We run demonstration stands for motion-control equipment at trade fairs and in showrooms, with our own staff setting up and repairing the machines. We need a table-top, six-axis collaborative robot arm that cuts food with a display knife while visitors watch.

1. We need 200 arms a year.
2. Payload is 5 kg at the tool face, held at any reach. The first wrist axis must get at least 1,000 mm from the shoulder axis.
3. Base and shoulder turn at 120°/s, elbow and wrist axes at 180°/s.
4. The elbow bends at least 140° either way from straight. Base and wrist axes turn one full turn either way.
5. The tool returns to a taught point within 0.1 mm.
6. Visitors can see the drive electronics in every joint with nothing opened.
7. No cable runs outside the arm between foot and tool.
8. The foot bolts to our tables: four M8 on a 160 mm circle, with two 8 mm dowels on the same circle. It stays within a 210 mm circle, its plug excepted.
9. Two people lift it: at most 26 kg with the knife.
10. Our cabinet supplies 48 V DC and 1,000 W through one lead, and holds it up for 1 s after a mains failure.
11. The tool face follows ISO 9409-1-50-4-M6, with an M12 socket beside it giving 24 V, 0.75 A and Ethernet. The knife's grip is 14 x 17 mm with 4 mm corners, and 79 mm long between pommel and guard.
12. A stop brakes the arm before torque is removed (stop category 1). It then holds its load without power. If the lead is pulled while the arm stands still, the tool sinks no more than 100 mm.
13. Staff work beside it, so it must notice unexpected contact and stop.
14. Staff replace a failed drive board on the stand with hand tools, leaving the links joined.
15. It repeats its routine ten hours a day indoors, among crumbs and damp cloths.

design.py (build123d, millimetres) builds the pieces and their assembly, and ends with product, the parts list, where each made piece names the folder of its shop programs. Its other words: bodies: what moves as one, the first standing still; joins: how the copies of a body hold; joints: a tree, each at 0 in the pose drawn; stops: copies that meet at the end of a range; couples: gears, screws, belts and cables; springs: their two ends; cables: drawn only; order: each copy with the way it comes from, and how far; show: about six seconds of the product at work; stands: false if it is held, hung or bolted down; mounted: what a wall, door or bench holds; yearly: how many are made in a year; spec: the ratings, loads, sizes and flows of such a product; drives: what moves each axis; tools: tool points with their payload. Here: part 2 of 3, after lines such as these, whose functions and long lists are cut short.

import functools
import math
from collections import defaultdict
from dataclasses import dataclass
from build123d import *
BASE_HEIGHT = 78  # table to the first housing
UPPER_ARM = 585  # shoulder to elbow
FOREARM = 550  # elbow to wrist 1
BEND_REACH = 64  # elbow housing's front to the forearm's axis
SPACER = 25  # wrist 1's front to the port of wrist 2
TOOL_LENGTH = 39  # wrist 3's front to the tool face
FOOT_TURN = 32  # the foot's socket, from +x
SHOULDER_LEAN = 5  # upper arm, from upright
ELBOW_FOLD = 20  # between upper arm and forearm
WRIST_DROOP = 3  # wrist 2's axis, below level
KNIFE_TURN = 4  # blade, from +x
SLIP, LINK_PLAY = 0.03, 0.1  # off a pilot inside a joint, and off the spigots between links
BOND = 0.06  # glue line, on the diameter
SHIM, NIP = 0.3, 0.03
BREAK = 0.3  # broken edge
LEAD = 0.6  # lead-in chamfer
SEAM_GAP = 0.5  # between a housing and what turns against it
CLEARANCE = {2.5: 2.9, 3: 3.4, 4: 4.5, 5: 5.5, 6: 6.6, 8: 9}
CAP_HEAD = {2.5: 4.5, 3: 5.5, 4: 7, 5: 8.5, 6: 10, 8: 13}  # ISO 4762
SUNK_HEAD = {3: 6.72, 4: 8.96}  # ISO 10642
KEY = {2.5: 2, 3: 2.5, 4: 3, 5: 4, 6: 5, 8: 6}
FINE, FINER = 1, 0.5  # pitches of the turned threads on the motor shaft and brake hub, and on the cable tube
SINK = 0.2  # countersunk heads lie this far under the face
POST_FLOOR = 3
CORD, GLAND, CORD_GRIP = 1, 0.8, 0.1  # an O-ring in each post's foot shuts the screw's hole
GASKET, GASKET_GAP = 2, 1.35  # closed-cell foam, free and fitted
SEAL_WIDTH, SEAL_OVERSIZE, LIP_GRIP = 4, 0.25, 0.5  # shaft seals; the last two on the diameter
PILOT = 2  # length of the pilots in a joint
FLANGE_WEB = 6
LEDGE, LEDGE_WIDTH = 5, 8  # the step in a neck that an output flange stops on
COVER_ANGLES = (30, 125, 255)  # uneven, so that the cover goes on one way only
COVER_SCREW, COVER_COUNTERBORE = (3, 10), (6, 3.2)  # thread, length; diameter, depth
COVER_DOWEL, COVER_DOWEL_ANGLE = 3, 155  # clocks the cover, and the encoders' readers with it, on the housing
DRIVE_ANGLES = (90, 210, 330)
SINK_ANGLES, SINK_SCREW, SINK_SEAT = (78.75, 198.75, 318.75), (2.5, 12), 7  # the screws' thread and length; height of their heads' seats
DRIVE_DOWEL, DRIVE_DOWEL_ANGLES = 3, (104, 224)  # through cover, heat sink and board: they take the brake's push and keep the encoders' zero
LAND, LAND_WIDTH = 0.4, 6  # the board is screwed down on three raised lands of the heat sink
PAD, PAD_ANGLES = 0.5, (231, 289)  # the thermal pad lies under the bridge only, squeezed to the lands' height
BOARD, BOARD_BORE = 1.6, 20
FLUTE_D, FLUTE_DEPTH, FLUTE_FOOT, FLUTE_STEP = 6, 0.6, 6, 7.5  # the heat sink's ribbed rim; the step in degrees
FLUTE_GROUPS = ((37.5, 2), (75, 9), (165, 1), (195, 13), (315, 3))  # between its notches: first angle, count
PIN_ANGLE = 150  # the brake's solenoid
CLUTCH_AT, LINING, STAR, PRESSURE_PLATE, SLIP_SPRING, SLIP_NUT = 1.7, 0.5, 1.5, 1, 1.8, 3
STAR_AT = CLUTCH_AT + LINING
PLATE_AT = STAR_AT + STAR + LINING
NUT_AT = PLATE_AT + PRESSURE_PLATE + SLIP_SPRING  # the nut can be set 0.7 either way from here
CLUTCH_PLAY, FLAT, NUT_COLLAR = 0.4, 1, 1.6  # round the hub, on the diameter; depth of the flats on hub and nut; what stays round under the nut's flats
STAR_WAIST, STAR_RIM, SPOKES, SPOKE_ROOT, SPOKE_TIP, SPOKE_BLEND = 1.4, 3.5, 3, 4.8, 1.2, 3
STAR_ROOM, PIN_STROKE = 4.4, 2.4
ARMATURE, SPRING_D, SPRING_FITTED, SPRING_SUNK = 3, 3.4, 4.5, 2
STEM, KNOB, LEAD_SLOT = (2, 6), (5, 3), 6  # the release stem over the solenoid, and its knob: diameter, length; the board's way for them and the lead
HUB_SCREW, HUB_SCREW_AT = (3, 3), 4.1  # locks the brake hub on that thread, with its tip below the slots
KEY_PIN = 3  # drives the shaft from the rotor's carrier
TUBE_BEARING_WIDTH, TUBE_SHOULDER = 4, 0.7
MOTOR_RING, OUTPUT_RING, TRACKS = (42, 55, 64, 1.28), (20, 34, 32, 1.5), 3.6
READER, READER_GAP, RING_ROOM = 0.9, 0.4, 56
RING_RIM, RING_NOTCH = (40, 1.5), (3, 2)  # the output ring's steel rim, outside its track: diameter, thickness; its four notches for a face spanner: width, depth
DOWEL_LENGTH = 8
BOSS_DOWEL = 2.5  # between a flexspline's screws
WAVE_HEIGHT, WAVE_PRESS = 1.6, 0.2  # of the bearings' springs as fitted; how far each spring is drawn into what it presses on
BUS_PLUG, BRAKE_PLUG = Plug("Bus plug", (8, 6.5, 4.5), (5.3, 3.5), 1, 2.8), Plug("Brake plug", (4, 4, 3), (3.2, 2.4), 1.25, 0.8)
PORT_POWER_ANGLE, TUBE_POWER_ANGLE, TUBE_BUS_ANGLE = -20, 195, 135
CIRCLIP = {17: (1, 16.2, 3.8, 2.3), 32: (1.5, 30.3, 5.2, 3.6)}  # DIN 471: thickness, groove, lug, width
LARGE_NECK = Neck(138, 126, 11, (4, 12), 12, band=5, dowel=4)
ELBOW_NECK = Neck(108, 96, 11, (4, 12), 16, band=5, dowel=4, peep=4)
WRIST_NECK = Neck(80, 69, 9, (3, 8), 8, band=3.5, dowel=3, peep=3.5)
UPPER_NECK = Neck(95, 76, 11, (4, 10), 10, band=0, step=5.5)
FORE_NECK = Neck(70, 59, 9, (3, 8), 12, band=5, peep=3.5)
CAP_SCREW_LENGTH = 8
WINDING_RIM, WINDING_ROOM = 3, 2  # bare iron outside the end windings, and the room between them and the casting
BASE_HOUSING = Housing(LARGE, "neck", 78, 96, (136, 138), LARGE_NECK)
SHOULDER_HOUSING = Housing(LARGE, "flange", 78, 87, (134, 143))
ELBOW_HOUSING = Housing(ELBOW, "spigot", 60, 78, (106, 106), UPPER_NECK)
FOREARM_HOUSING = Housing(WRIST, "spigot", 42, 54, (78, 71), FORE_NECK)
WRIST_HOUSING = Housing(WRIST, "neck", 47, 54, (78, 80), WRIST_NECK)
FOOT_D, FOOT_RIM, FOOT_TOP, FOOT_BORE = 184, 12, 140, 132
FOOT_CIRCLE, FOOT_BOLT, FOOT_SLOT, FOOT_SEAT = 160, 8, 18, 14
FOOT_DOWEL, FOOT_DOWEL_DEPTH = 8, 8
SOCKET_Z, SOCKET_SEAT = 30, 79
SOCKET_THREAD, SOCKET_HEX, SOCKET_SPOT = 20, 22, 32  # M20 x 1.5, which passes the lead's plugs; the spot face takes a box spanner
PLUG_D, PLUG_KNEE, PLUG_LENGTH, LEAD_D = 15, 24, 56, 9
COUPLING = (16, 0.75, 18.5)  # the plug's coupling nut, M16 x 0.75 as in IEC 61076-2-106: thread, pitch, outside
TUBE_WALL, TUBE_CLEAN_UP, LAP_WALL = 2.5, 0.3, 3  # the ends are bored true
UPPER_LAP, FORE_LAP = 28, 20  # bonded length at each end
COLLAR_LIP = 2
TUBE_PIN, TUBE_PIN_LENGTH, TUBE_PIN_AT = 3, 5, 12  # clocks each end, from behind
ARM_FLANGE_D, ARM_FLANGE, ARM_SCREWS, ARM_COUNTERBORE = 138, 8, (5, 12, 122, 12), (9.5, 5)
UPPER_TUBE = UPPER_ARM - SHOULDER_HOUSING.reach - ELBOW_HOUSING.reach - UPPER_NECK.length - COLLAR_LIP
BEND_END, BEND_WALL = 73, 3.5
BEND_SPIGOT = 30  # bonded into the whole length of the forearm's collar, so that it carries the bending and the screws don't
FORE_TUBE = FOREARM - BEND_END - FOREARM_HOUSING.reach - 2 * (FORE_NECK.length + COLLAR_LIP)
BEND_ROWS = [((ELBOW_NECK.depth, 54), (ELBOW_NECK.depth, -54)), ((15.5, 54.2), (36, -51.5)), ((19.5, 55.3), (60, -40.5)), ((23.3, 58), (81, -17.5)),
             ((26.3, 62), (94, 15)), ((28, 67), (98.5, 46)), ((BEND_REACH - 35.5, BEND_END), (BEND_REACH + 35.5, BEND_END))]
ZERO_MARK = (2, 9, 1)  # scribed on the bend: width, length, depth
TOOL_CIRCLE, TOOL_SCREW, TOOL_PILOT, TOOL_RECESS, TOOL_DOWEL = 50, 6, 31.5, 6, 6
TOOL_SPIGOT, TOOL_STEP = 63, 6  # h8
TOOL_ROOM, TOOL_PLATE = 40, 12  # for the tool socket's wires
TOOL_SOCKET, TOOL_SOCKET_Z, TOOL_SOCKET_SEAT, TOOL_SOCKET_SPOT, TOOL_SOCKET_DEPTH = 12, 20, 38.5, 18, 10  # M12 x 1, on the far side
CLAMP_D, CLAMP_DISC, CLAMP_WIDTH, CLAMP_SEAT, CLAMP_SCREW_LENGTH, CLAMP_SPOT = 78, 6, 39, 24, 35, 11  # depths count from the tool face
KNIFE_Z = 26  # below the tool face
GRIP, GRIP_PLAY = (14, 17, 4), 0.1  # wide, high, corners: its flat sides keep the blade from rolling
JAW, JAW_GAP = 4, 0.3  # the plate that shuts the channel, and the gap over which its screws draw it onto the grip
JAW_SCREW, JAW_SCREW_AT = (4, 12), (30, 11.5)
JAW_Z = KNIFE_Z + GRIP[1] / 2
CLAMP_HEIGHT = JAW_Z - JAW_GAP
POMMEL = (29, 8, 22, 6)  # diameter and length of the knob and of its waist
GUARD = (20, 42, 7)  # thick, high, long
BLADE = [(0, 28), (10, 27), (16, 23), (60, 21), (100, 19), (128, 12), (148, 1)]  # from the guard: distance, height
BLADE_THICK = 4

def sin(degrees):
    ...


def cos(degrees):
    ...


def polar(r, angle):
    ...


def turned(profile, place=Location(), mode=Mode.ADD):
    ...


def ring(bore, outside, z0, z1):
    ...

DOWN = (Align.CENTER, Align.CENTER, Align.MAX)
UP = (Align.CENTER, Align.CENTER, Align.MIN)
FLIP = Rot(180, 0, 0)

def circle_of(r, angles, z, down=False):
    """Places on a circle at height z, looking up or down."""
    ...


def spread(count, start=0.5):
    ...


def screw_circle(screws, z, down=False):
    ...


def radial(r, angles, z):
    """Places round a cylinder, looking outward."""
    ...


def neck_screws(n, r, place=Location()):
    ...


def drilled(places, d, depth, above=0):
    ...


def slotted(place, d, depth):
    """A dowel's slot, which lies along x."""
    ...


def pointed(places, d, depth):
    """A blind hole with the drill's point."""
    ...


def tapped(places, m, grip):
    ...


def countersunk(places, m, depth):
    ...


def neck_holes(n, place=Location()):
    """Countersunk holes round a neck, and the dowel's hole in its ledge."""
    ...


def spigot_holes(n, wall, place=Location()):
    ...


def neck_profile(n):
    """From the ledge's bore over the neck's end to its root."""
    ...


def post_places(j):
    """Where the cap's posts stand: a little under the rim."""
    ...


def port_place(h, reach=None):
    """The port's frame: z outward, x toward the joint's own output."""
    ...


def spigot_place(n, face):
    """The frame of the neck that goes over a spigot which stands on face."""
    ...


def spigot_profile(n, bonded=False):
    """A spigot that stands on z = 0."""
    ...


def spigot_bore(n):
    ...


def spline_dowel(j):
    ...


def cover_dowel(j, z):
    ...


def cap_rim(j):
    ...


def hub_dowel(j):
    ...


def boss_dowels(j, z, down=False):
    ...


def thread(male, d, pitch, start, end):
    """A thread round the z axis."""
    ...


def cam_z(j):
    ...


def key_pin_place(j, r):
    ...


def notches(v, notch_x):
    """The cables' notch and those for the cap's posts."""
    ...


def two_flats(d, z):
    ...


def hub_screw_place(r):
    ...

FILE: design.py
def make_brake_star(v):
    bore, tip = (v.hub + CLUTCH_PLAY) / 2, v.pin_r + 0.5
    rim = bore + STAR_RIM
    with BuildPart() as star:
        with BuildSketch() as flat:
            with BuildLine():
                for angle in spread(SPOKES, 0):
                    ThreePointArc(polar(rim, angle - 180 / SPOKES), polar(bore + STAR_WAIST, angle), polar(rim, angle + 180 / SPOKES))
            make_face()
            with PolarLocations(0, SPOKES, 180 / SPOKES):
                Polygon((rim - 1, SPOKE_ROOT / 2), (rim - 1, -SPOKE_ROOT / 2), (tip, -SPOKE_TIP / 2), (tip, SPOKE_TIP / 2), align=None)
            fillet([p for p in flat.vertices() if math.hypot(p.X, p.Y) < rim + 0.01 and abs(p.Y) > 0.01], SPOKE_BLEND)
            fillet([p for p in flat.vertices() if math.hypot(p.X, p.Y) > v.pin_r], 0.5)
            Circle(bore, mode=Mode.SUBTRACT)
        extrude(amount=STAR)
    return star.part


def pressure_plate_bore(v):
    with BuildSketch() as bore:
        Circle((v.hub + CLUTCH_PLAY) / 2)
        Rectangle(v.clutch, v.hub + CLUTCH_PLAY - 2 * FLAT, mode=Mode.INTERSECT)
        fillet([p for p in bore.vertices() if abs(p.Y) > 1], 0.5)
    return bore.sketch


def make_pressure_plate(v):
    with BuildPart() as plate:
        with BuildSketch():
            Circle(v.clutch / 2)
            add(pressure_plate_bore(v), mode=Mode.SUBTRACT)
        extrude(amount=PRESSURE_PLATE)
    return plate.part


def slip_nut_threads(v):
    return [thread(False, v.hub, FINE, NUT_AT + SLIP_NUT, NUT_AT)]


def slip_nut_profile(v):
    return [(v.hub, NUT_AT), (v.clutch, NUT_AT, BREAK), (v.clutch, NUT_AT + SLIP_NUT, BREAK), (v.hub, NUT_AT + SLIP_NUT)]


def make_slip_nut(v):
    with BuildPart() as nut:
        turned(slip_nut_profile(v))
        two_flats(v.clutch, NUT_AT + NUT_COLLAR)
    return nut.part


# ================================================================ the drive
def heat_sink_profile(v):
    room, rim, ring_z = 2 * v.pin_r + 3.6, 2 * v.screw_r - LAND_WIDTH, v.hub_end - 0.6
    step = [(RING_ROOM, ring_z), (v.sink_bore, ring_z)] if v.sink_bore < RING_ROOM else []
    return [(room, 0), (v.d, 0, BREAK), (v.d, v.board_z), (rim, v.board_z), (rim, v.height), (RING_ROOM, v.height), *step, (v.sink_bore, STAR_ROOM), (room, STAR_ROOM)]


SINK_WINDOW = (7, 9)  # beside the solenoid: width, depth
FLUTE_ANGLES = [first + k * FLUTE_STEP for first, count in FLUTE_GROUPS for k in range(count)]


def flute_r(v):
    return (v.d + FLUTE_D) / 2 - FLUTE_DEPTH


def make_heat_sink(v):
    s, seat = v.solenoid, circle_of(v.pin_r, [PIN_ANGLE], v.board_z)
    with BuildPart() as sink:
        turned(heat_sink_profile(v))
        with BuildSketch(Plane.XY.offset(v.height)):
            Circle(v.d / 2 + 1)
            with PolarLocations(v.screw_r, len(DRIVE_ANGLES), DRIVE_ANGLES[0]):
                Rectangle(2 * LAND_WIDTH, LAND_WIDTH, mode=Mode.SUBTRACT)
        extrude(amount=LAND, mode=Mode.SUBTRACT)
        extrude(notches(v, v.notch[0]), amount=v.board_z, mode=Mode.SUBTRACT)
        drilled(circle_of(flute_r(v), FLUTE_ANGLES, v.board_z), FLUTE_D, v.board_z - FLUTE_FOOT)
        drilled(circle_of(v.screw_r, DRIVE_ANGLES, v.board_z), CLEARANCE[v.screw[0]], v.board_z)
        drilled(circle_of(v.screw_r, SINK_ANGLES, v.board_z), CLEARANCE[SINK_SCREW[0]], v.board_z)
        drilled(circle_of(v.screw_r, SINK_ANGLES, v.board_z), CAP_HEAD[SINK_SCREW[0]] + 0.5, v.board_z - SINK_SEAT)
        drilled(circle_of(v.screw_r, DRIVE_DOWEL_ANGLES, v.board_z), DRIVE_DOWEL, v.board_z)
        drilled(seat, s.d, v.board_z - STAR_ROOM - s.nose[1])
        drilled(seat, s.nose[0], v.board_z)
        with Locations(Rot(0, 0, PIN_ANGLE) * Pos(v.pin_r + 10, 0, v.height)):
            Box(20, *SINK_WINDOW, align=DOWN, mode=Mode.SUBTRACT)
    return sink.part


def drive_outline(v):
    with BuildSketch() as flat:
        Circle(v.d / 2)
        add(notches(v, v.notch[0]), mode=Mode.SUBTRACT)
        Circle(BOARD_BORE / 2, mode=Mode.SUBTRACT)
        with Locations(*[polar(v.screw_r, a) for a in DRIVE_ANGLES]):
            Circle(v.screw[0] / 2 + 0.1, mode=Mode.SUBTRACT)
        with Locations(*[polar(v.screw_r, a) for a in DRIVE_DOWEL_ANGLES]):
            Circle((DRIVE_DOWEL + SLIP) / 2, mode=Mode.SUBTRACT)
        with Locations(Rot(0, 0, PIN_ANGLE) * Pos((v.pin_r if v.solenoid.stem else v.lead_r) + 10, 0)):  # open, so that the lead slips in with its plug on
            SlotCenterToCenter(20, LEAD_SLOT, mode=Mode.SUBTRACT)
    return flat.sketch


def make_thermal_pad(v):
    """Self-adhesive on the heat sink's side"""
    with BuildPart() as pad:
        with BuildSketch() as flat:
            Circle(v.d / 2 - FLUTE_DEPTH)
            Circle(RING_ROOM / 2 + 0.5, mode=Mode.SUBTRACT)
            Polygon((0, 0), *[polar(v.d, a) for a in PAD_ANGLES], align=None, mode=Mode.INTERSECT)
            fillet(flat.vertices(), 1.5)
        extrude(amount=PAD)
    return pad.part


def make_drive_board(j):
    with BuildPart() as board:
        extrude(drive_outline(j.drive), amount=BOARD)
    return board.part


def reader_r(ring_size):
    """Where a reader's middle lies: its outer row of sensors is over the master track, on which the poles come out at their width."""
    *_, pairs, pole = ring_size
    return pairs * pole / math.pi - TRACKS / 2


def plug_places(j):
    """The plugs on a board: kind, the mouth's x and y, and the way it looks."""
    v = j.drive
    brake = Vector(*polar(v.lead_r, PIN_ANGLE)) + Vector(*polar(6.5, PIN_ANGLE - 105))
    return {"port bus": (BUS_PLUG, *v.port_bus, 0), "port power": (v.power, *v.port_power, PORT_POWER_ANGLE), "motor": (v.motor, v.motor_x, 0, 0),
            "tube bus": (BUS_PLUG, *polar(v.tube_r, TUBE_BUS_ANGLE), TUBE_BUS_ANGLE - 180), "tube power": (j.tube_power, *polar(v.tube_r, TUBE_POWER_ANGLE), TUBE_POWER_ANGLE - 180),
            "brake": (BRAKE_PLUG, brake.X, brake.Y, PIN_ANGLE + 75)}


# ================================================================ foot
def foot_profile():
    n, top = LARGE_NECK, BASE_HEIGHT - LARGE_NECK.depth
    neck = [(d, BASE_HEIGHT + z, *c) for d, z, *c in neck_profile(n)]
    return [(FOOT_BORE, 0, LEAD), (FOOT_D, 0, 1), (FOOT_D, FOOT_RIM), (FOOT_TOP, top), *neck[::-1], (FOOT_BORE, top - LEDGE)]


def socket_place():
    return radial(SOCKET_SEAT, [0], SOCKET_Z)[0]


def make_foot():
    with BuildPart() as foot:
        turned(foot_profile())
        with BuildSketch(Plane.XY.offset(FOOT_SEAT)):
            with PolarLocations(FOOT_CIRCLE / 2 + 15, 4, 45):
                SlotCenterToCenter(30, FOOT_SLOT)
        extrude(amount=BASE_HEIGHT, mode=Mode.SUBTRACT)
        drilled(circle_of(FOOT_CIRCLE / 2, spread(4), FOOT_SEAT), CLEARANCE[FOOT_BOLT], FOOT_SEAT)
        drilled(circle_of(FOOT_CIRCLE / 2, (90, 270), 0, True), FOOT_DOWEL, FOOT_DOWEL_DEPTH)
        drilled([socket_place() * Pos(0, 0, 20)], SOCKET_SPOT, 20)
        drilled([socket_place()], SOCKET_THREAD, SOCKET_SEAT - FOOT_BORE / 2 + 1)
        neck_holes(LARGE_NECK, Pos(0, 0, BASE_HEIGHT))
    return foot.part


# ================================================================ tubes, collars and bend
def tube_pins(n, z):
    return radial(n.d / 2, [90 if n is UPPER_NECK else -90], z)


def tube_seat(n):
    return n.d - 2 * (TUBE_WALL - TUBE_CLEAN_UP)


def arm_tube(n, length, lap):
    bore, seat = n.d - 2 * TUBE_WALL, tube_seat(n)
    with BuildPart() as tube:
        turned([(seat, 0, BREAK), (n.d, 0), (n.d, length), (seat, length, BREAK), (seat, length - lap - 1), (bore, length - lap - 1), (bore, lap + 1), (seat, lap + 1)])
        drilled(tube_pins(n, TUBE_PIN_AT) + tube_pins(n, length - TUBE_PIN_AT), TUBE_PIN, TUBE_WALL + 0.5, 0.2)
    return tube.part


def make_upper_arm_tube():
    return arm_tube(UPPER_NECK, UPPER_TUBE, UPPER_LAP)


def make_forearm_tube():
    return arm_tube(FORE_NECK, FORE_TUBE, FORE_LAP)


def lap_profile(n, z, lap):
    """The spigot that is bonded into a tube whose end is at z: down its outside, then its bore."""
    outside = tube_seat(n) - BOND
    return [(outside, z), (outside, z - lap, LEAD), (n.d - 2 * (TUBE_WALL + LAP_WALL), z - lap, BREAK)]


def collar_profile(n, lap):
    lip, inside = -n.depth - COLLAR_LIP, n.d - 2 * (TUBE_WALL + LAP_WALL)
    step = [(inside, lip - 2), (n.bore, lip - 2)] if inside > n.bore else []
    return [(n.bore, -SEAM_GAP, LEAD), (n.outside, -SEAM_GAP, BREAK), (n.outside, -n.depth), (n.d, -n.depth, BREAK), (n.d, lip), *lap_profile(n, lip, lap), *step]


def collar(n, lap):
    with BuildPart() as part:
        turned(collar_profile(n, lap))
        neck_holes(n)
        drilled(tube_pins(n, -n.depth - COLLAR_LIP - TUBE_PIN_AT), TUBE_PIN, TUBE_WALL + LAP_WALL + 0.5)
    return part.part


def make_upper_arm_collar():
    return collar(UPPER_NECK, UPPER_LAP)


def make_forearm_collar():
    return collar(FORE_NECK, FORE_LAP)


def arm_flange_profile():
    """The tube stands below z = 0."""
    lap = lap_profile(UPPER_NECK, 0, UPPER_LAP)
    return [(lap[-1][0], ARM_FLANGE, BREAK), (ARM_FLANGE_D - LINK_PLAY, ARM_FLANGE, LEAD), (ARM_FLANGE_D - LINK_PLAY, 0, BREAK), *lap]


def make_arm_flange():
    with BuildPart() as part:
        turned(arm_flange_profile())
        drilled(screw_circle(ARM_SCREWS, 0, True), CLEARANCE[ARM_SCREWS[0]], ARM_FLANGE)
        drilled(screw_circle(ARM_SCREWS, 0, True), *ARM_COUNTERBORE)
        drilled(tube_pins(UPPER_NECK, -TUBE_PIN_AT), TUBE_PIN, TUBE_WALL + LAP_WALL + 0.5)
    return part.part


BEND_FACE = Pos(BEND_END, 0, -BEND_REACH) * Rot(0, 90, 0)


@functools.cache
def bend_body(wall):
    """The bend through its sections; with wall, the room inside."""
    sections = []
    for (u0, v0), (u1, v1) in BEND_ROWS:
        inner, outer = Vector(v0, 0, -u0), Vector(v1, 0, -u1)
        plane = Plane((inner + outer) / 2, x_dir=inner - outer, z_dir=(inner - outer).cross(Vector(0, -1, 0)))
        sections.append(Face(Wire([Edge.make_circle((inner - outer).length / 2 - wall, plane, a, a + 120) for a in spread(3, 0)])))
    with BuildPart() as body:
        loft(sections)
    return body.part


@functools.cache
def bend_room():
    n = ELBOW_NECK
    with BuildPart() as room:
        add(bend_body(BEND_WALL))
        split(bisect_by=Plane.XY.offset(-n.depth - LEDGE), keep=Keep.BOTTOM)
        split(bisect_by=Plane.YZ.offset(BEND_END - LEDGE), keep=Keep.BOTTOM)
        turned(ring(0, n.ledge_bore, -n.depth - LEDGE - 1, 25))
        turned(ring(0, spigot_bore(FORE_NECK), -LEDGE - 1, BEND_SPIGOT + 26), BEND_FACE)
    return room.part


def zero_mark_place():
    return radial(ELBOW_NECK.d / 2, [90], -ELBOW_NECK.depth - ZERO_MARK[1] / 2 - 1)[0]


def make_bend():
    n = ELBOW_NECK
    with BuildPart() as bend:
        add(bend_body(0))
        turned([(0, -n.depth), *neck_profile(n)[2:4], (n.outside, -SEAM_GAP), (n.outside, -n.depth - 1), (0, -n.depth - 1)])
        turned(spigot_profile(FORE_NECK, bonded=True), BEND_FACE)
        add(bend_room(), mode=Mode.SUBTRACT)
        with BuildSketch(Plane(zero_mark_place())):
            SlotOverall(ZERO_MARK[1], ZERO_MARK[0])
        extrude(amount=ZERO_MARK[2], both=True, mode=Mode.SUBTRACT)
        neck_holes(n)
        spigot_holes(FORE_NECK, 2 * FORE_NECK.screw[0], spigot_place(FORE_NECK, BEND_FACE))
    return bend.part


# ================================================================ wrist spacer, tool flange and knife clamp
SPACER_PLACE = Pos(0, 0, -SPACER)


def spacer_profile():
    n = WRIST_NECK
    shoulder, end = -SPACER - SEAM_GAP, -SPACER - n.depth
    return [*neck_profile(n)[1:], (n.d, -n.depth), (n.d, shoulder + SEAM_GAP), (n.bore - LINK_PLAY, shoulder + SEAM_GAP), (n.bore - LINK_PLAY, end, LEAD), (n.ledge_bore, end, BREAK)]


def make_wrist_spacer():
    n = WRIST_NECK
    with BuildPart() as part:
        turned(spacer_profile())
        neck_holes(n)
        spigot_holes(n, LEDGE_WIDTH, SPACER_PLACE)
        pointed([SPACER_PLACE * Pos(n.dowel_r, 0, -n.depth) * FLIP], n.dowel, DOWEL_LENGTH / 2 + 1)
    return part.part


def tool_flange_profile():
    n, plate, step = WRIST_NECK, TOOL_PLATE - TOOL_LENGTH, TOOL_STEP - TOOL_LENGTH
    return [(0, plate), (TOOL_ROOM, plate), (TOOL_ROOM, -n.depth, BREAK), *neck_profile(n)[2:], (n.d, -n.depth), (n.d, step, 1), (TOOL_SPIGOT - SLIP, step),
            (TOOL_SPIGOT - SLIP, -TOOL_LENGTH, LEAD), (TOOL_PILOT, -TOOL_LENGTH, LEAD), (TOOL_PILOT, TOOL_RECESS - TOOL_LENGTH), (0, TOOL_RECESS - TOOL_LENGTH)]


def tool_socket_place():
    return radial(TOOL_SOCKET_SEAT, [90], -TOOL_SOCKET_Z)[0]


def make_tool_flange():
    """Spigot, threads, recess and dowel hole to ISO 9409-1-50-4-M6."""
    with BuildPart() as part:
        turned(tool_flange_profile())
        neck_holes(WRIST_NECK)
        tapped(circle_of(TOOL_CIRCLE / 2, spread(4), -TOOL_LENGTH, True), TOOL_SCREW, CLAMP_SCREW_LENGTH - CLAMP_SEAT)
        drilled(circle_of(TOOL_CIRCLE / 2, [90], -TOOL_LENGTH, True), TOOL_DOWEL, TOOL_RECESS + 1)
        drilled([tool_socket_place() * Pos(0, 0, 5)], TOOL_SOCKET_SPOT, 5)
        drilled([tool_socket_place()], TOOL_SOCKET, TOOL_SOCKET_SEAT - TOOL_ROOM / 2 + 1)
    return part.part


def jaw_screw_places(z):
    return [Pos(x * JAW_SCREW_AT[0], y * JAW_SCREW_AT[1], z) * FLIP for x in (-1, 1) for y in (-1, 1)]


JAW_SCREW_GRIP = JAW_SCREW[1] + SINK - JAW - JAW_GAP


def clamp_profile():
    rim, recess = TOOL_STEP - 0.3, TOOL_SPIGOT + LINK_PLAY
    return [(0, -CLAMP_HEIGHT), (CLAMP_D, -CLAMP_HEIGHT, BREAK), (CLAMP_D, rim, BREAK), (recess, rim, BREAK), (recess, 0), (0, 0)]


def make_knife_clamp():
    """Its top centres on the spigot of ISO 9409-1-50-4-M6; the knife's grip lies in the channel, along x."""
    with BuildPart() as clamp:
        turned(clamp_profile())
        with Locations(*[(0, s * (CLAMP_WIDTH / 2 + 20), -CLAMP_DISC) for s in (-1, 1)]):
            Box(2 * CLAMP_D, 40, CLAMP_HEIGHT, align=DOWN, mode=Mode.SUBTRACT)
        with Locations((0, 0, GRIP[1] / 2 - KNIFE_Z)):
            Box(2 * CLAMP_D, GRIP[0] + GRIP_PLAY, CLAMP_HEIGHT, align=DOWN, mode=Mode.SUBTRACT)
        drilled(circle_of(TOOL_CIRCLE / 2, spread(4), 0), CLEARANCE[TOOL_SCREW], CLAMP_HEIGHT)
        drilled(circle_of(TOOL_CIRCLE / 2, spread(4), -CLAMP_SEAT), CLAMP_SPOT, CLAMP_HEIGHT)
        drilled(circle_of(TOOL_CIRCLE / 2, [90], 0), TOOL_DOWEL, CLAMP_DISC)
        tapped(jaw_screw_places(-CLAMP_HEIGHT), JAW_SCREW[0], JAW_SCREW_GRIP)
    return clamp.part


def jaw_outline():
    with BuildSketch() as flat:
        Circle(CLAMP_D / 2)
        Rectangle(CLAMP_D, CLAMP_WIDTH, mode=Mode.INTERSECT)
        fillet([p for p in flat.vertices() if abs(p.Y) > 1], 1)
    return flat.sketch


def make_clamp_jaw():
    """With the channel it shuts the grip in all round; guard and pommel hold it lengthwise."""
    with BuildPart() as jaw:
        extrude(jaw_outline(), amount=JAW)
        countersunk(jaw_screw_places(0), JAW_SCREW[0], JAW)
    return jaw.part


def make_cap_screw(m, length):
    with BuildPart() as screw:
        turned([(0, -length), (m, -length, 0.12 * m), (m, 0), (CAP_HEAD[m], 0), (CAP_HEAD[m], m, 0.08 * m), (0, m)])
        with BuildSketch(Plane.XY.offset(m)):
            RegularPolygon(KEY[m] / 2, 6, major_radius=False)
        extrude(amount=-0.55 * m, mode=Mode.SUBTRACT)
    return screw.part


def make_sunk_screw(m, length):
    with BuildPart() as screw:
        turned([(0, -length), (m, -length, 0.1 * m), (m, (m - SUNK_HEAD[m]) / 2), (SUNK_HEAD[m], 0), (0, 0)])
        with BuildSketch():
            RegularPolygon(KEY[m] / 2 - 0.25, 6, major_radius=False)
        extrude(amount=-0.44 * m, mode=Mode.SUBTRACT)
    return screw.part


def make_set_screw(m, length):
    with BuildPart() as screw:
        turned([(0, -length), (m, -length, 0.12 * m), (m, 0), (0, 0)])
        with BuildSketch():
            RegularPolygon(m / 4, 6, major_radius=False)
        extrude(amount=-0.39 * length, mode=Mode.SUBTRACT)
    return screw.part


def make_dowel(d, length):
    with BuildPart() as pin:
        turned([(0, 0), (d, 0, 0.1 * d), (d, length, 0.1 * d), (0, length)])
    return pin.part


def make_bearing_ring(bore, outside, width, inner):
    """The balls or rollers are drawn as one ridge on the inner ring, and cage and seals are left out"""
    pitch, element = (bore + outside) / 2, (outside - bore) / 4
    gap, mid, edge = element * 0.8, width / 2, BREAK if width > 4 else BREAK / 2
    with BuildPart() as part:
        if inner:
            turned([(bore, 0, edge), (pitch - gap, 0), (pitch - gap, mid - element * 0.35), (pitch, mid - element * 0.35), (pitch + 1.4 * element - 0.2, mid),
                    (pitch, mid + element * 0.35), (pitch - gap, mid + element * 0.35), (pitch - gap, width), (bore, width, edge)])
        else:
            turned([(pitch + gap, 0), (outside, 0, edge), (outside, width, edge), (pitch + gap, width), (pitch + gap, mid + element * 0.15 + 0.03),
                    (pitch + 1.4 * element, mid), (pitch + gap, mid - element * 0.15 - 0.03)])
    return part.part


def make_shaft_seal(shaft, outside):
    """Its open side, with the lip, looks along +z. Drawn at its free size."""
    h, w = outside - shaft, SEAL_WIDTH
    with BuildPart() as seal:
        turned([(shaft + 0.25 * h, 0), (outside + SEAL_OVERSIZE, 0, BREAK), (outside + SEAL_OVERSIZE, w, BREAK), (shaft + 0.72 * h, w), (shaft + 0.72 * h, 0.3 * w), (shaft + 0.45 * h, 0.3 * w),
                (shaft + 0.4 * h, 0.9 * w), (shaft + 0.2 * h, 0.9 * w), (shaft - LIP_GRIP, 0.7 * w), (shaft + 0.25 * h, 0.3 * w)])
    return seal.part


def make_circular_spline(j):
    with BuildPart() as spline:
        bore = 2.54 * j.gear + 0.15  # the fine teeth are drawn as smooth faces
        turned([(bore, j.spline_z), (j.spline[0] - SLIP, j.spline_z, 0.4), (j.spline[0] - SLIP, j.bulkhead_z, 0.4), (bore, j.bulkhead_z)])
        drilled(screw_circle(j.spline_screws, j.bulkhead_z), CLEARANCE[j.spline_screws[0]], j.spline[1])
        slotted(spline_dowel(j) * FLIP, j.neck.dowel, j.spline[1])
    return spline.part


def make_flexspline(j):
    d, t, (boss, bore, thick) = 2.54 * j.gear - 0.4, 0.02 * j.gear + 0.1, j.boss
    floor, rim = j.boss_z + 1, j.bulkhead_z - 0.5
    with BuildPart() as cup:
        turned([(bore, j.boss_z, BREAK), (boss, j.boss_z), (boss, floor), (d, floor, 1.5), (d, rim), (d - 2 * t, rim), (d - 2 * t, floor + t, 1.2), (boss, floor + t),
                (boss, j.boss_z + thick), (bore, j.boss_z + thick, BREAK)])
        drilled(screw_circle(j.boss_screws, j.boss_z + thick), CLEARANCE[j.boss_screws[0]], thick)
        if j.boss_dowels:
            drilled(boss_dowels(j, j.boss_z + thick), BOSS_DOWEL, thick)
    return cup.part


def make_wave_generator(j):
    """The cam with its flexible bearing, bored with a flat for the hollow shaft. Its ellipse of a few tenths isn't drawn"""
    d, z0, z1, groove = 2.54 * j.gear - 0.04 * j.gear - 0.9, cam_z(j), j.bulkhead_z - 0.5, j.spline[1] / 4
    with BuildPart() as cam:
        turned([(j.drive.cam_bore, z0, BREAK), (0.84 * d, z0), (0.84 * d, z0 + groove), (0.93 * d, z0 + groove), (0.93 * d, z0), (d, z0, BREAK), (d, z1, BREAK),
                (0.93 * d, z1), (0.93 * d, z1 - groove), (0.84 * d, z1 - groove), (0.84 * d, z1), (j.drive.cam_bore, z1, BREAK)])
        with Locations((0, j.drive.cam_flat - j.drive.cam_bore / 2 - SLIP, z0 + BREAK)):
            Box(j.drive.cam_bore / 2, j.drive.cam_flat + 1, z1 - z0 - 2 * BREAK, align=(Align.CENTER, Align.MAX, Align.MIN))
    return cam.part


STATOR_SLOTS, ROTOR_POLES, AIR_GAP = 18, 20, 0.6


def make_stator_stack(j):
    with BuildPart() as stack:
        turned(ring(j.stator[1], j.stator[0] - BOND, j.stack_z, j.stack_end))
        with Locations((0, 0, j.stack_z)):
            with PolarLocations(j.stator[1] / 2, STATOR_SLOTS):
                Box(2.4, 1.2, j.stator[2], align=UP, mode=Mode.SUBTRACT)
    return stack.part


def make_stator_windings(j):
    inner, outer, high = j.stator[1] + 2, j.stator[0] - 2 * WINDING_RIM, j.stator[3]
    with BuildPart() as windings:
        for z, way in ((j.stack_z, -1), (j.stack_end, 1)):
            turned([(inner, z), (outer, z), (outer, z + way * high, 1.2), (inner, z + way * high, 1.2)])
        with Locations((j.nose_r, 0, j.stack_end + 1)):
            Box(j.nose_r - inner / 2 - 1.5, j.drive.window - 2, high - 1, align=(Align.MAX, Align.CENTER, Align.MIN))
    return windings.part


def make_magnet_rotor(j):
    outside = j.stator[1] - 2 * AIR_GAP
    with BuildPart() as rotor:
        turned(ring(j.rotor_bore, outside, j.stack_z - 1, j.stack_end + 1))
        with Locations((0, 0, j.stack_z - 1)):
            with PolarLocations(outside / 2, ROTOR_POLES):
                Box(4, 0.5, j.stator[2] + 2, align=UP, mode=Mode.SUBTRACT)
    return rotor.part


def make_circlip(shaft):
    thick, groove, lug, width = CIRCLIP[shaft]
    with BuildPart() as clip:
        with BuildSketch():
            with Locations((0, 0.2 * width)):
                Circle(groove / 2 + 0.8 * width)
            with Locations((0, -0.3 * groove)):
                Rectangle(3 * lug, groove, align=(Align.CENTER, Align.MAX))
            Circle(groove / 2 + lug, mode=Mode.INTERSECT)
            Circle(groove / 2, mode=Mode.SUBTRACT)
            Rectangle(lug, groove, align=(Align.CENTER, Align.MAX), mode=Mode.SUBTRACT)
            with Locations(*[(x, -math.sqrt((groove / 2 + lug / 2) ** 2 - lug**2)) for x in (-lug, lug)]):
                Circle(lug / 5, mode=Mode.SUBTRACT)
        extrude(amount=thick)
    return clip.part


def make_o_ring(bore):
    with BuildPart() as seal:
        Torus((bore + CORD) / 2, CORD / 2)
    return seal.part


def make_wave_spring(w):
    """Drawn WAVE_PRESS into what it presses on, and nested turns as one"""
    sheet = w.turns * w.strip
    wave = (w.fitted + WAVE_PRESS - sheet) / 2
    rims = [Edge.make_spline([(*polar(d / 2, a), wave - WAVE_PRESS + wave * cos(w.waves * a)) for a in spread(12 * w.waves, 0)], periodic=True) for d in (w.bore, w.outside)]
    with BuildPart() as spring:
        extrude(Face.make_surface_from_curves(*rims), amount=sheet, dir=(0, 0, 1))
    return spring.part


def make_friction_washer(v):
    with BuildPart() as washer:
        turned(ring(v.hub + CLUTCH_PLAY, v.clutch, 0, LINING))
    return washer.part


RING_THREAD = 2.8
RING_SPIGOT = 1.3  # it ends 0.7 short of the tube bearing, whose outer ring floats in the brake hub


def make_motor_encoder_ring(v):
    """It screws onto the brake hub, centred by a spigot in the bearing's bore."""
    (inside, outside, *_), face, spigot, bore = MOTOR_RING, v.hub_end, v.tube_bearing - SLIP, v.tube + 3.5
    with BuildPart() as part:
        turned([(v.hub, face - RING_THREAD), (v.hub + 4, face - RING_THREAD), (v.hub + 4, face), (outside, face), (outside, v.ring_top), (inside, v.ring_top),
                (inside, face + 1), (bore, face + 1), (bore, face - RING_SPIGOT), (spigot, face - RING_SPIGOT, BREAK), (spigot, face), (v.hub, face)])
        drilled(circle_of(inside / 2 - 3, (0, 180), face + 1), 2, 1)  # for a pin spanner
    return part.part

def make_output_encoder_ring(v):
    """It screws onto the cable tube, centred on the bearing's seat, and is turned by the notches in its rim."""
    (inside, outside, *_), (rim, thick), foot, disc = OUTPUT_RING, RING_RIM, v.tube_bearing_z + TUBE_BEARING_WIDTH, v.hub_end + 1.5
    lip = [(inside + 0.2, v.ring_top), (inside + 0.2, v.tube_end + 0.2), (v.tube, v.tube_end + 0.2)] if v.tube > inside else [(v.tube, v.ring_top)]
    with BuildPart() as part:
        turned([(v.tube, foot, BREAK), (v.tube + 1.6, foot), (v.tube + 1.6, disc), (rim, disc), (rim, disc + thick), (outside, disc + thick), (outside, v.ring_top), *lip])
        with PolarLocations(rim / 2, 4):
            Box(2 * RING_NOTCH[1], RING_NOTCH[0], v.ring_top, align=UP, mode=Mode.SUBTRACT)
    return part.part


def make_solenoid_body(s):
    seat, top = s.spring_z + SPRING_FITTED, STEM[0] + 0.2 if s.stem else 0
    with BuildPart() as body:
        turned([(s.pin + 0.05, 0), (s.nose[0] - SLIP, 0, BREAK), (s.nose[0] - SLIP, s.nose[1]), (s.d - BOND, s.nose[1], 0.5), (s.d - BOND, s.length), (top, s.length), (top, seat),
                (SPRING_D + 0.3, seat), (SPRING_D + 0.3, s.core_z), (s.armature + 0.1, s.core_z), (s.armature + 0.1, s.guide), (s.pin + 0.05, s.guide)])
    return body.part


def make_solenoid_pin(s):
    """Drawn pulled in, clear of the star, as it is while the arm works."""
    knob = s.length + STEM[1]
    stem = [(STEM[0], s.spring_z), (STEM[0], knob), (KNOB[0], knob), (KNOB[0], knob + KNOB[1], 0.5), (0, knob + KNOB[1])] if s.stem else [(0, s.spring_z)]
    with BuildPart() as pin:
        turned([(0, 0), (s.pin, 0, BREAK), (s.pin, s.core_z - ARMATURE), (s.armature, s.core_z - ARMATURE), (s.armature, s.core_z), (SPRING_D + 0.3, s.core_z), (SPRING_D + 0.3, s.spring_z), *stem])
    return pin.part


def make_solenoid_spring():
    with BuildPart() as spring:
        turned(ring(SPRING_D - 0.6, SPRING_D, 0, SPRING_FITTED))
    return spring.part


def make_plug(p):
    """The mouth is at x = 0. The soldered socket and its latching plug, whose hood grips the wires, are drawn as one"""
    length, width, height = p.size
    with BuildPart() as plug:
        with Locations((-length, 0, height / 2)):
            Box(0.6 * length, width, height, align=(Align.MIN, Align.CENTER, Align.CENTER))
            Box(length, *p.head, align=(Align.MIN, Align.CENTER, Align.CENTER))
    return plug.part


def make_cable_liner(j):
    """Its barb snaps out where the tube's narrowest bore ends."""
    front, end, outside = j.boss_z - j.hub_web, j.cover_z + j.drive.ring_top + 1, j.tube_mouth - BOND
    barb = j.cover_z + j.drive.tube_end if j.tube_mouth == j.drive.tube_bore else j.boss_z + j.boss[2] + j.tube_flange + 0.2
    with BuildPart() as liner:
        turned([(j.tube_mouth - 1, front - 1, 0.5), (j.tube_mouth + 2, front - 1), (j.tube_mouth + 2, front), (outside, front),
                (outside, barb), (j.tube_mouth + 0.9, barb), (outside, barb + 1), (outside, end), (j.tube_mouth - 1, end)])
    return liner.part


def make_tool_socket():
    """Seated on a spot face, with its sealing cap on."""
    with BuildPart() as socket:
        turned([(0, -TOOL_SOCKET_DEPTH), (TOOL_SOCKET, -TOOL_SOCKET_DEPTH, LEAD), (TOOL_SOCKET, 0), (TOOL_SOCKET + 1, 0), (TOOL_SOCKET + 1, 4, LEAD), (0, 4)])
        with BuildSketch():
            RegularPolygon(7, 6, major_radius=False)
        extrude(amount=3)
    return socket.part


def make_base_socket():
    with BuildPart() as socket:
        turned([(0, -12), (SOCKET_THREAD, -12, LEAD), (SOCKET_THREAD, 0), (COUPLING[0], 0), (COUPLING[0], 12), (0, 12)])
        with BuildSketch():
            RegularPolygon(SOCKET_HEX / 2, 6, major_radius=False)
        extrude(amount=4)
    return socket.part


def make_base_plug():
    """Angled: it goes on along z, and the lead leaves along -y."""
    with BuildPart() as plug:
        turned([(COUPLING[0], 4), (COUPLING[2], 4), (COUPLING[2], 16), (PLUG_D - 1, 16), (PLUG_D - 1, PLUG_KNEE + 8, 1), (0, PLUG_KNEE + 8), (0, 12), (COUPLING[0], 12)])
        turned([(0, 0), (PLUG_D - 3, 0), (PLUG_D - 3, PLUG_LENGTH - 30), (PLUG_D, PLUG_LENGTH - 26), (PLUG_D, PLUG_LENGTH - 16), (0, PLUG_LENGTH - 16)], Pos(0, 0, PLUG_KNEE) * Rot(90, 0, 0))
    return plug.part


def make_plug_gland():
    with BuildPart() as gland:
        turned([(0, PLUG_LENGTH - 16), (PLUG_D - 1, PLUG_LENGTH - 16), (PLUG_D - 1, PLUG_LENGTH, 2), (0, PLUG_LENGTH)])
        with BuildSketch(Plane.XY.offset(PLUG_LENGTH - 16)):
            RegularPolygon(PLUG_D / 2, 6, major_radius=False)
        extrude(amount=7)
    return gland.part


GUARD_X = CLAMP_D / 2 + 0.5


def make_knife_handle():
    knob, knob_length, waist, waist_length = POMMEL
    back = -GUARD_X - waist_length
    with BuildPart() as handle:
        turned([(0, back - knob_length), (knob, back - knob_length, 2.5), (knob, back, 2), (waist - 3, back), (waist, -GUARD_X), (0, -GUARD_X)], Rot(0, 90, 0))
        with BuildSketch(Plane.YZ):
            RectangleRounded(*GRIP)
        extrude(amount=GUARD_X, both=True)
        with BuildSketch(Plane.YZ.offset(GUARD_X)):
            Ellipse(GUARD[0] / 2, GUARD[1] / 2)
        extrude(amount=GUARD[2])
        fillet(handle.faces().sort_by(Axis.X)[-1].edges(), 2)
    return handle.part


def make_knife_blade():
    with BuildPart() as blade:
        for x, high in BLADE:  # bevelled from the middle ridge to both edges
            thick = BLADE_THICK * min(1, high / 20 + 0.1)
            with BuildSketch(Plane.YZ.offset(GUARD_X + GUARD[2] + x)):
                Polygon((thick / 2, 0), (0, high / 2), (-thick / 2, 0), (0, -high / 2), align=None)
        loft(ruled=True)
    return blade.part


# ================================================================ where the joints are
def next_housing(output, h):
    """The housing whose port lies on an output."""
    return output * port_place(h).inverse()


OUTPUTS, HOUSINGS = {1: Pos(0, 0, BASE_HEIGHT) * Rot(0, 0, FOOT_TURN)}, {1: Pos(0, 0, BASE_HEIGHT) * Rot(0, 0, 180)}
OUTPUTS[2] = HOUSINGS[1] * port_place(BASE_HOUSING)
HOUSINGS[2] = OUTPUTS[2] * Rot(0, 0, 180 - SHOULDER_LEAN)
HOUSINGS[3] = HOUSINGS[2] * Pos(UPPER_ARM, 0, SHOULDER_HOUSING.at - ELBOW_HOUSING.at) * Rot(0, 0, 180)
OUTPUTS[3] = HOUSINGS[3] * Rot(0, 0, ELBOW_FOLD)
HOUSINGS[4] = OUTPUTS[3] * Pos(FOREARM, 0, FOREARM_HOUSING.at - BEND_REACH) * Rot(0, 180, 0)
OUTPUTS[4] = HOUSINGS[4] * Rot(0, 0, 90 + ELBOW_FOLD - SHOULDER_LEAN + WRIST_DROOP)
HOUSINGS[5] = next_housing(OUTPUTS[4] * SPACER_PLACE, WRIST_HOUSING)
OUTPUTS[5] = HOUSINGS[5] * Rot(0, 0, 90)
HOUSINGS[6] = next_housing(OUTPUTS[5], WRIST_HOUSING)
OUTPUTS[6] = HOUSINGS[6] * Rot(0, 0, KNIFE_TURN - 90)
TOOL, TOOL_SOCKET_PLACE = OUTPUTS[6] * Pos(0, 0, -TOOL_LENGTH), OUTPUTS[6] * tool_socket_place()

# number: name, housing, its piece, the link that carries the housing, the link that carries the output, range from the pose as drawn
JOINTS = {1: ("base", BASE_HOUSING, "Base housing", "shoulder", "foot", [-360, 360]),
          2: ("shoulder", SHOULDER_HOUSING, "Shoulder housing", "upper arm", "shoulder", [SHOULDER_LEAN - 360, SHOULDER_LEAN + 360]),
          3: ("elbow", ELBOW_HOUSING, "Elbow housing", "upper arm", "forearm", [0, 360 - 2 * ELBOW_FOLD]),
          4: ("wrist 1", FOREARM_HOUSING, "Forearm housing", "forearm", "wrist 1", [-360, 360]),
          5: ("wrist 2", WRIST_HOUSING, "Wrist housing", "wrist 1", "wrist 2", [-360, 360]),
          6: ("wrist 3", WRIST_HOUSING, "Wrist housing", "wrist 2", "tool", [-360, 360])}

# ================================================================ copies, joins and the order of assembly
PLACES, BODIES = defaultdict(list), defaultdict(list, foot=[])
JOINS, HINGES, COUPLES, DRIVES, STOPS, SPRINGS, CABLES = [], [], [], [], [], [], []


def put(piece, body, *places):
    """Notes copies of a piece, and gives their names."""
    first = len(PLACES[piece])
    PLACES[piece] += places
    names = [f"{piece}-{first + k + 1}" for k in range(len(places))]
    BODIES[body] += names
    return names


def point(place, *local):
    return [round(c, 3) for c in (place * Pos(*local or (0, 0, 0))).position]


def way(place, *local):
    return [round(c, 5) for c in (place * Pos(*local)).position - place.position]


def step(names, place=None, sense=1, travel=40):
    """A step in which copies come along the z axis of place."""
    return {"put": names, "from": way(place, 0, 0, sense), "travel": travel} if place else {"put": names}


def group(name, steps, place, sense=1, travel=40):
    return [{"group": name, "steps": steps}, step(["@" + name], place, sense, travel)]


def screws(kind, size, body, places):
    """Screws that go in side by side."""
    return step(put(f"{kind} M{size[0]}x{size[1]}", body, *places), places[0], 1, size[1] + 25)


def dowel(d, body, place, into):
    """A dowel, pressed half its length into a face that looks along z. All dowels are m6 in reamed holes, and are drawn at their nominal size"""
    names = put(f"Dowel {d}x{DOWEL_LENGTH}", body, place * Pos(0, 0, -DOWEL_LENGTH / 2))
    JOINS.append([names[0], into, "press"])
    return step(names, place, 1, 15)


def neck_steps(n, body, place, rings=None, flipped=False):
    """The screws round a neck, and the two rings that lie over them."""
    steps = [screws("Countersunk screw", n.screw, body, [p]) for p in neck_screws(n, n.outside / 2 - SINK, place)]
    if rings:
        at = place * Pos(0, 0, -n.depth - SEAM_GAP) * FLIP if flipped else place
        # The slit ring is opened over the neck. The rubber ring is whole: it waits on the link beside the seam, and is stretched into its groove
        steps += [{"put": put(f"{rings} {piece}", body, at), "in_place": "opened"} for piece in ("wear ring", "seam ring")]
    return steps


def bearing(name, outer_body, inner_body, place):
    return put(name + " outer ring", outer_body, place) + put(name + " inner ring", inner_body, place)


def build_joint(k):
    """One joint, as it is built and run in on the bench. Gear, shaft, rotor, brake and encoders all come off again with hand tools."""
    name, h, piece, link, out, limits = JOINTS[k]
    j, v, at, output = h.size, h.size.drive, HOUSINGS[k], OUTPUTS[k]
    rotor, pin, clutch = name + " rotor", name + " brake", name + " slip clutch"
    drive, up, far = at * Pos(0, 0, j.cover_z), lambda z: at * Pos(0, 0, z), j.top
    one = lambda piece, body, place=at: put(piece, body, place)[0]

    case = one(piece, link)
    input_seal = one(f"{v.name} input seal", link, up(j.bulkhead_z + SEAL_WIDTH) * FLIP)
    stack, windings = one(f"{j.name} stator stack", link), one(f"{j.name} stator windings", link)
    front, rear = (bearing(f"{j.name} shaft bearing", link, rotor, up(z)) for z in (j.front_bearing_z, j.rear_bearing_z))
    steps = [step([case]), step([input_seal], at, -1, far), dowel(j.neck.dowel, link, at * spline_dowel(j), case), dowel(COVER_DOWEL, link, at * cover_dowel(j, j.sleeve_z), case),
             step(front, at, 1, far), step([stack, windings], at, 1, far)]

    # The gear is meshed in the open, as its maker asks: both splines first, the wave generator last. Then it goes in as one, its shaft sliding through the front bearing.
    shaft, cam, spline = one(f"{j.name} motor shaft", rotor), one(f"{j.name} wave generator", rotor), one(f"{j.name} circular spline", link)
    cam_clip = one(f"Circlip {v.cam_bore}", rotor, up(cam_z(j) - CIRCLIP[v.cam_bore][0]))
    cup, hub, tube, flange, liner = (one(f"{j.name} {piece}", out, output) for piece in ("flexspline", "output hub", "cable tube", "output flange", "cable liner"))
    shim, clamp_shim = one(f"{j.name} hub shim", out, output * Pos(0, 0, j.hub_z - SHIM)), one(f"{j.name} clamp shim", link, up(j.clamp_z))
    pins = [output * p for p in boss_dowels(j, j.boss_z + j.boss[2] - 0.1 - DOWEL_LENGTH / 2)]
    rollers = bearing(f"{j.name} output bearing", link, out, up(j.bearing_z))
    clamp, output_seal = one(f"{j.name} clamp ring", link), one(f"{j.name} output seal", link, up(j.bearing_z - SEAL_WIDTH - 0.2))
    on = lambda place, circle, z: [place * p for p in screw_circle(circle, z, True)]
    steps += [*group(f"{name} gear", [step([cup]), step([tube], at, 1, 60), step([spline], at, 1, far),
                                      *group(f"{name} motor shaft", [step([shaft]), step([cam], at, -1), step([cam_clip], at, -1)], at, 1, far)], at, -1, far),
              screws("Cap screw", j.spline_screws, link, on(at, j.spline_screws, j.spline_z)),
              *group(f"{name} output", [step([hub]), step(rollers, at, -1), dowel(j.neck.dowel, out, output * hub_dowel(j), hub),
                                        *[dowel(BOSS_DOWEL, out, p, hub) for p in pins]], at, -1),
              screws("Cap screw", j.boss_screws, out, on(output, j.boss_screws, j.boss_z - j.hub_web)), step([liner], at, -1, far), step([clamp_shim], at, -1),
              *group(f"{name} clamp ring", [step([clamp]), step([output_seal], at)], at, -1),
              screws("Cap screw", j.clamp_screws, link, on(at, j.clamp_screws, j.clamp_seat)), step([shim], at, -1), step([flange], at, -1),
              screws("Cap screw", j.flange_screws, out, on(output, j.flange_screws, j.bearing_z - PILOT - FLANGE_WEB)),
              dowel(j.neck.dowel, out, output * Pos(j.neck.dowel_r, 0, -j.neck.depth) * FLIP, flange)]

    carrier, magnets, cover = one(f"{j.name} rotor carrier", rotor), one(f"{j.name} magnet rotor", rotor), one(f"{j.name} motor cover", link)
    key_place = at * key_pin_place(j, v.shaft / 2 - v.keyway + 0.2)
    key, preload = one(f"Dowel {KEY_PIN}x{j.key_pin}", rotor, key_place), one(f"{j.name} preload spring", link, up(j.rear_bearing_z + j.shaft_bearing[1]))
    steps += [*group(f"{name} rotor", [step([carrier]), step([key], key_place, 1, 15), step([magnets], at, -1, 60)], at, 1, far),
              step(rear, at, 1, far), step([preload], at, 1, far), step([cover], at, 1, far),
              screws("Cap screw", COVER_SCREW, link, [at * p for p in circle_of(j.cover_screw_r, COVER_ANGLES, j.cover_z - COVER_COUNTERBORE[1])])]

    brake_hub = one(f"{v.name} brake hub", rotor, drive)
    steps += [step([brake_hub], at, 1, 70), step(put(f"Set screw M{HUB_SCREW[0]}x{HUB_SCREW[1]}", rotor, drive * hub_screw_place(v.shaft_thread / 2 + HUB_SCREW[1])), drive * hub_screw_place(0), 1, 6)]
    pack = [one(piece, body, drive * Pos(0, 0, z)) for piece, body, z in (
        (f"{v.name} friction washer", rotor, CLUTCH_AT), (f"{v.name} brake star", clutch, STAR_AT), (f"{v.name} friction washer", rotor, STAR_AT + STAR),
        (f"{v.name} pressure plate", rotor, PLATE_AT), (f"{j.name} slip spring", rotor, PLATE_AT + PRESSURE_PLATE), (f"{v.name} slip nut", rotor, 0))]
    steady = bearing(f"{v.name} tube bearing", rotor, out, drive * Pos(0, 0, v.tube_bearing_z))
    steps += [*[step([c], at, 1, 70) for c in pack], step(steady, at, 1, 70)]

    s, seat = v.solenoid, drive * circle_of(v.pin_r, [PIN_ANGLE], STAR_ROOM)[0]
    sink, coil, plunger = one(f"{v.name} heat sink", link, drive), one(f"{s.name} solenoid", link, seat), one(f"{s.name} pin", pin, seat)
    spring = one(f"{s.name} spring", link, seat * Pos(0, 0, s.spring_z))
    dowels = put(f"Dowel {DRIVE_DOWEL}x{v.dowel}", link, *[drive * p for p in circle_of(v.screw_r, DRIVE_DOWEL_ANGLES, v.board_z + BOARD - v.dowel)])
    motor_ring, output_ring = one(f"{v.name} motor encoder ring", rotor, drive), one(f"{v.name} output encoder ring", out, drive)
    pad, board = one(f"{v.name} thermal pad", link, drive * Pos(0, 0, v.height)), one(f"{'Tool' if out == 'tool' else j.name} drive board", link, up(j.board_z))
    plugs = [one(plug.name, link, at * Pos(x, y, j.board_z + BOARD) * Rot(0, 0, angle)) for plug, x, y, angle in plug_places(j).values()]
    steps += [*group(f"{name} heat sink", [step([sink]), step([coil, plunger, spring], at), step(dowels, at)], at, 1, 70),
              screws("Cap screw", SINK_SCREW, link, [drive * p for p in circle_of(v.screw_r, SINK_ANGLES, SINK_SEAT)]),
              step([motor_ring], at, 1, 70), step([output_ring], at, 1, 70), step([pad], at, 1, 70), *group(f"{name} board", [step([board]), step(plugs, at)], at, 1, 70),
              screws("Cap screw", v.screw, link, [at * p for p in circle_of(v.screw_r, DRIVE_ANGLES, j.board_z + BOARD)])]

    # The rear bearing's retaining compound cures while the wave spring sets the preload; then it takes the wave generator's thrust toward the cap,
    # and it slides off the shaft with the cover. The wave generator is driven by the shaft's flat, between collar and circlip.
    JOINS.extend([[stack, case, "glue"], [magnets, carrier, "glue"], [input_seal, case, "press"], [output_seal, clamp, "press"], [front[0], case, "press"], [rear[0], cover, "glue"],
                  [cam, shaft, "press"], [cam_clip, shaft, "snap"], [key, carrier, "press"], [coil, sink, "glue"], [pad, sink, "glue"], [liner, tube, "snap"],
                  *[[d, sink, "press"] for d in dowels], *[[p, board, "solder"] for p in plugs]])
    housing_leads, axis = k > 2, way(at, 0, 0, 1)  # in the first two joints the housing turns round its output
    HINGES.append({"name": name, "type": "hinge", "on": link if housing_leads else out, "moves": out if housing_leads else link, "at": point(at), "axis": axis, "range": limits})
    HINGES.append({"name": rotor, "type": "hinge", "on": link, "moves": rotor, "at": point(at), "axis": axis})
    HINGES.append({"name": clutch, "type": "hinge", "on": rotor, "moves": clutch, "at": point(at), "axis": axis, "holds_by": [pack[2], pack[1]]})
    # The coil's pull holds the pin in against its spring. Without current it springs out, and the star's next spoke stops on it; that stop isn't listed
    HINGES.append({"name": pin, "type": "slide", "on": link, "moves": pin, "at": point(seat), "axis": way(at, 0, 0, -1), "range": [0, PIN_STROKE], "holds_by": [coil, plunger]})
    STOPS.extend({"joint": pin, "at": end, "between": [plunger, coil]} for end in (0, PIN_STROKE))
    SPRINGS.append({"copy": spring, "from": [pin, point(seat, 0, 0, s.spring_z)], "to": [link, point(seat, 0, 0, s.spring_z + SPRING_FITTED)]})
    COUPLES.append({"follows": rotor, "drive": name, "ratio": -j.ratio if housing_leads else j.ratio, "between": [cam, cup], "unit": True})
    DRIVES.append({"joint": name, "by": [stack, magnets], "rated": j.rating[0], "peak": j.rating[1], "speed": j.rating[2], "brake": True})
    return steps


def cap_steps(k):
    j, link, at = JOINTS[k][1].size, JOINTS[k][3], HOUSINGS[k]
    gasket, cap = put(f"{j.name} cap gasket", link, at * cap_rim(j).offset(-GASKET).location), put(f"{j.name} cap", link, at)
    rings = put(f"O-ring {j.post_ring:g}x{CORD}", link, *[at * p * Pos(0, 0, GLAND / 2) for p in post_places(j)])
    JOINS.append([gasket[0], cap[0], "glue"])
    return [*group(f"{JOINTS[k][0]} cap", [step(cap), step(gasket, at, -1, 20), step(rings, at, -1, 10)], at, 1, 50),
            screws("Cap screw", (j.post[2], CAP_SCREW_LENGTH), link, [at * p * Pos(0, 0, POST_FLOOR) for p in post_places(j)])]


def bonded_end(piece, body, tube, n, place, tube_end):
    """An end piece, bonded and pinned into a tube; the tube lies below tube_end in its frame."""
    end = put(piece, body, place)[0]
    JOINS.append([end, tube, "glue"])
    steps = [step([end], place, 1, 50)]
    for p in tube_pins(n, tube_end - TUBE_PIN_AT):
        pin = put(f"Dowel {TUBE_PIN}x{TUBE_PIN_LENGTH}", body, place * p * Pos(0, 0, -TUBE_PIN_LENGTH - 0.1))
        JOINS.append([pin[0], tube, "press"])
        steps.append(step(pin, place * p, 1, 15))
    return steps


def build_arm():
    """The finished leads are threaded, power first, and plugged as each link goes on; those of wrist 2 on the bench, before its cap."""
    OVER = Rot(0, 180, 0)
    foot, socket = OUTPUTS[1] * Pos(0, 0, -BASE_HEIGHT), OUTPUTS[1] * Pos(0, 0, -BASE_HEIGHT) * socket_place()
    order = [step(put("Foot", "foot", foot)), step(put("Base socket", "foot", socket), socket),
             *group("base joint", build_joint(1), HOUSINGS[1]), *neck_steps(LARGE_NECK, "foot", OUTPUTS[1], "Large"),
             *group("shoulder joint", build_joint(2), HOUSINGS[2]), *neck_steps(LARGE_NECK, "shoulder", OUTPUTS[2], "Large")]

    root, top = HOUSINGS[2] * port_place(SHOULDER_HOUSING), HOUSINGS[3] * spigot_place(UPPER_NECK, port_place(ELBOW_HOUSING))
    tube = put("Upper arm tube", "upper arm", root)
    order += [*group("upper arm", [step(tube), *bonded_end("Arm flange", "upper arm", tube[0], UPPER_NECK, root * OVER, 0),
                                   *bonded_end("Upper arm collar", "upper arm", tube[0], UPPER_NECK, top, -UPPER_NECK.depth - COLLAR_LIP)], root),
              screws("Cap screw", ARM_SCREWS, "upper arm", [root * p for p in screw_circle(ARM_SCREWS, -ARM_COUNTERBORE[1])]),
              *group("elbow joint", build_joint(3), top), *neck_steps(UPPER_NECK, "upper arm", top),
              step(put("Bend", "forearm", OUTPUTS[3]), OUTPUTS[3], -1), *neck_steps(ELBOW_NECK, "forearm", OUTPUTS[3], "Elbow")]

    lip = FORE_NECK.length + COLLAR_LIP
    root = OUTPUTS[3] * BEND_FACE * Pos(0, 0, lip)
    top, bottom = root * Pos(0, 0, -lip - SEAM_GAP) * OVER, root * Pos(0, 0, FORE_TUBE + lip + SEAM_GAP)
    tube = put("Forearm tube", "forearm", root)
    ends = [s for place in (top, bottom) for s in bonded_end("Forearm collar", "forearm", tube[0], FORE_NECK, place, -FORE_NECK.depth - COLLAR_LIP)]
    JOINS.append(["Forearm collar-1", "Bend-1", "glue"])
    order += [*group("forearm", [step(tube), *ends], root, 1, BEND_SPIGOT + 10), *neck_steps(FORE_NECK, "forearm", top, "Forearm", flipped=True),
              *group("wrist 1 joint", build_joint(4), root, 1, 20), *neck_steps(FORE_NECK, "forearm", bottom)]

    spacer, port = put("Wrist spacer", "wrist 1", OUTPUTS[4]), OUTPUTS[4] * SPACER_PLACE
    order += [step(spacer, OUTPUTS[4], -1, 20), *neck_steps(WRIST_NECK, "wrist 1", OUTPUTS[4], "Wrist"),
              dowel(WRIST_NECK.dowel, "wrist 1", port * Pos(WRIST_NECK.dowel_r, 0, -WRIST_NECK.depth) * FLIP, spacer[0]),
              *group("wrist 2 joint", build_joint(5) + cap_steps(5), port, -1, 20), *neck_steps(WRIST_NECK, "wrist 1", port, "Wrist"),
              *group("wrist 3 joint", build_joint(6), OUTPUTS[5], -1, 20), *neck_steps(WRIST_NECK, "wrist 2", OUTPUTS[5], "Wrist"),
              *group("tool flange", [step(put("Tool flange", "tool", OUTPUTS[6])), step(put("Tool socket", "tool", TOOL_SOCKET_PLACE), TOOL_SOCKET_PLACE, 1, 20)], TOOL, -1, 20),
              *neck_steps(WRIST_NECK, "tool", OUTPUTS[6], "Wrist")]
    order += [s for k in JOINTS if k != 5 for s in cap_steps(k)]

    clamp, pin = put("Knife clamp", "tool", TOOL), put(f"Dowel {TOOL_DOWEL}x12", "tool", TOOL * Pos(0, TOOL_CIRCLE / 2, -6))
    JOINS.append([pin[0], clamp[0], "press"])
    knife, knee = TOOL * Pos(0, 0, -KNIFE_Z), socket * Pos(0, 0, PLUG_KNEE) * Rot(90, 0, 0)
    order += [*group("knife clamp", [step(clamp), step(pin, TOOL, 1, 15)], TOOL, -1, 15),
              screws("Black cap screw", (TOOL_SCREW, CLAMP_SCREW_LENGTH), "tool", [TOOL * p for p in circle_of(TOOL_CIRCLE / 2, spread(4), -CLAMP_SEAT, True)]),
              step(put("Knife handle", "tool", knife) + put("Knife blade", "tool", knife), TOOL, -1, 30),
              step(put("Clamp jaw", "tool", TOOL * Pos(0, 0, -JAW_Z - JAW)), TOOL, -1, 30),
              screws("Countersunk screw", JAW_SCREW, "tool", [TOOL * p for p in jaw_screw_places(SINK - JAW_Z - JAW)]),
              step(put("Base plug", "foot", socket) + put("Plug gland", "foot", knee), socket, 1, 20)]
    return order


ORDER = build_arm()

# ================================================================ cables
RED, BLACK, BLUE = "#c8202a rubber", "black rubber", "#3a6fd8 rubber"
BEND_RADIUS = 3.3  # in diameters
CORES = {"bus": (BLUE, 60), "plus": (RED, 180), "minus": (BLACK, 300)}  # colour, and place round the bundle


def lay(d, finish, route):
    """A cable along straight runs between (body, place), with each corner rounded."""
    bodies, points = [body for body, _ in route], [place.position for _, place in route]
    runs = [b - a for a, b in zip(points, points[1:])]
    through = [(bodies[0], points[0], runs[0])]
    for body, corner, before, after in zip(bodies[1:], points[1:], runs, runs[1:]):
        half, come, go = before.get_angle(after) / 2, before.normalized(), after.normalized()
        cut = BEND_RADIUS * d * sin(half) / cos(half)
        if half < 15:
            cut = max(cut, min(before.length, after.length, 40) / 8)
        middle = [(body, corner + (go - come).normalized() * cut * (1 - cos(half)) / sin(half), come + go)] if half > 15 else []
        through += [(body, corner - come * cut, come), *middle, (body, corner + go * cut, go)]
    through.append((bodies[-1], points[-1], runs[-1]))
    CABLES.append({"d": d, "finish": finish, "through": [[body, [round(c, 2) for c in p], [round(c, 4) for c in along.normalized()]] for body, p, along in through]})


def mouth(j, plug, pole=0):
    """Where a wire leaves a plug, looking along x; pole counts from the plug's middle."""
    kind, x, y, angle = plug_places(j)[plug]
    return Pos(x, y, j.board_z + BOARD + kind.size[2] / 2) * Rot(0, 0, angle) * Pos(0, pole * kind.pitch, 0)
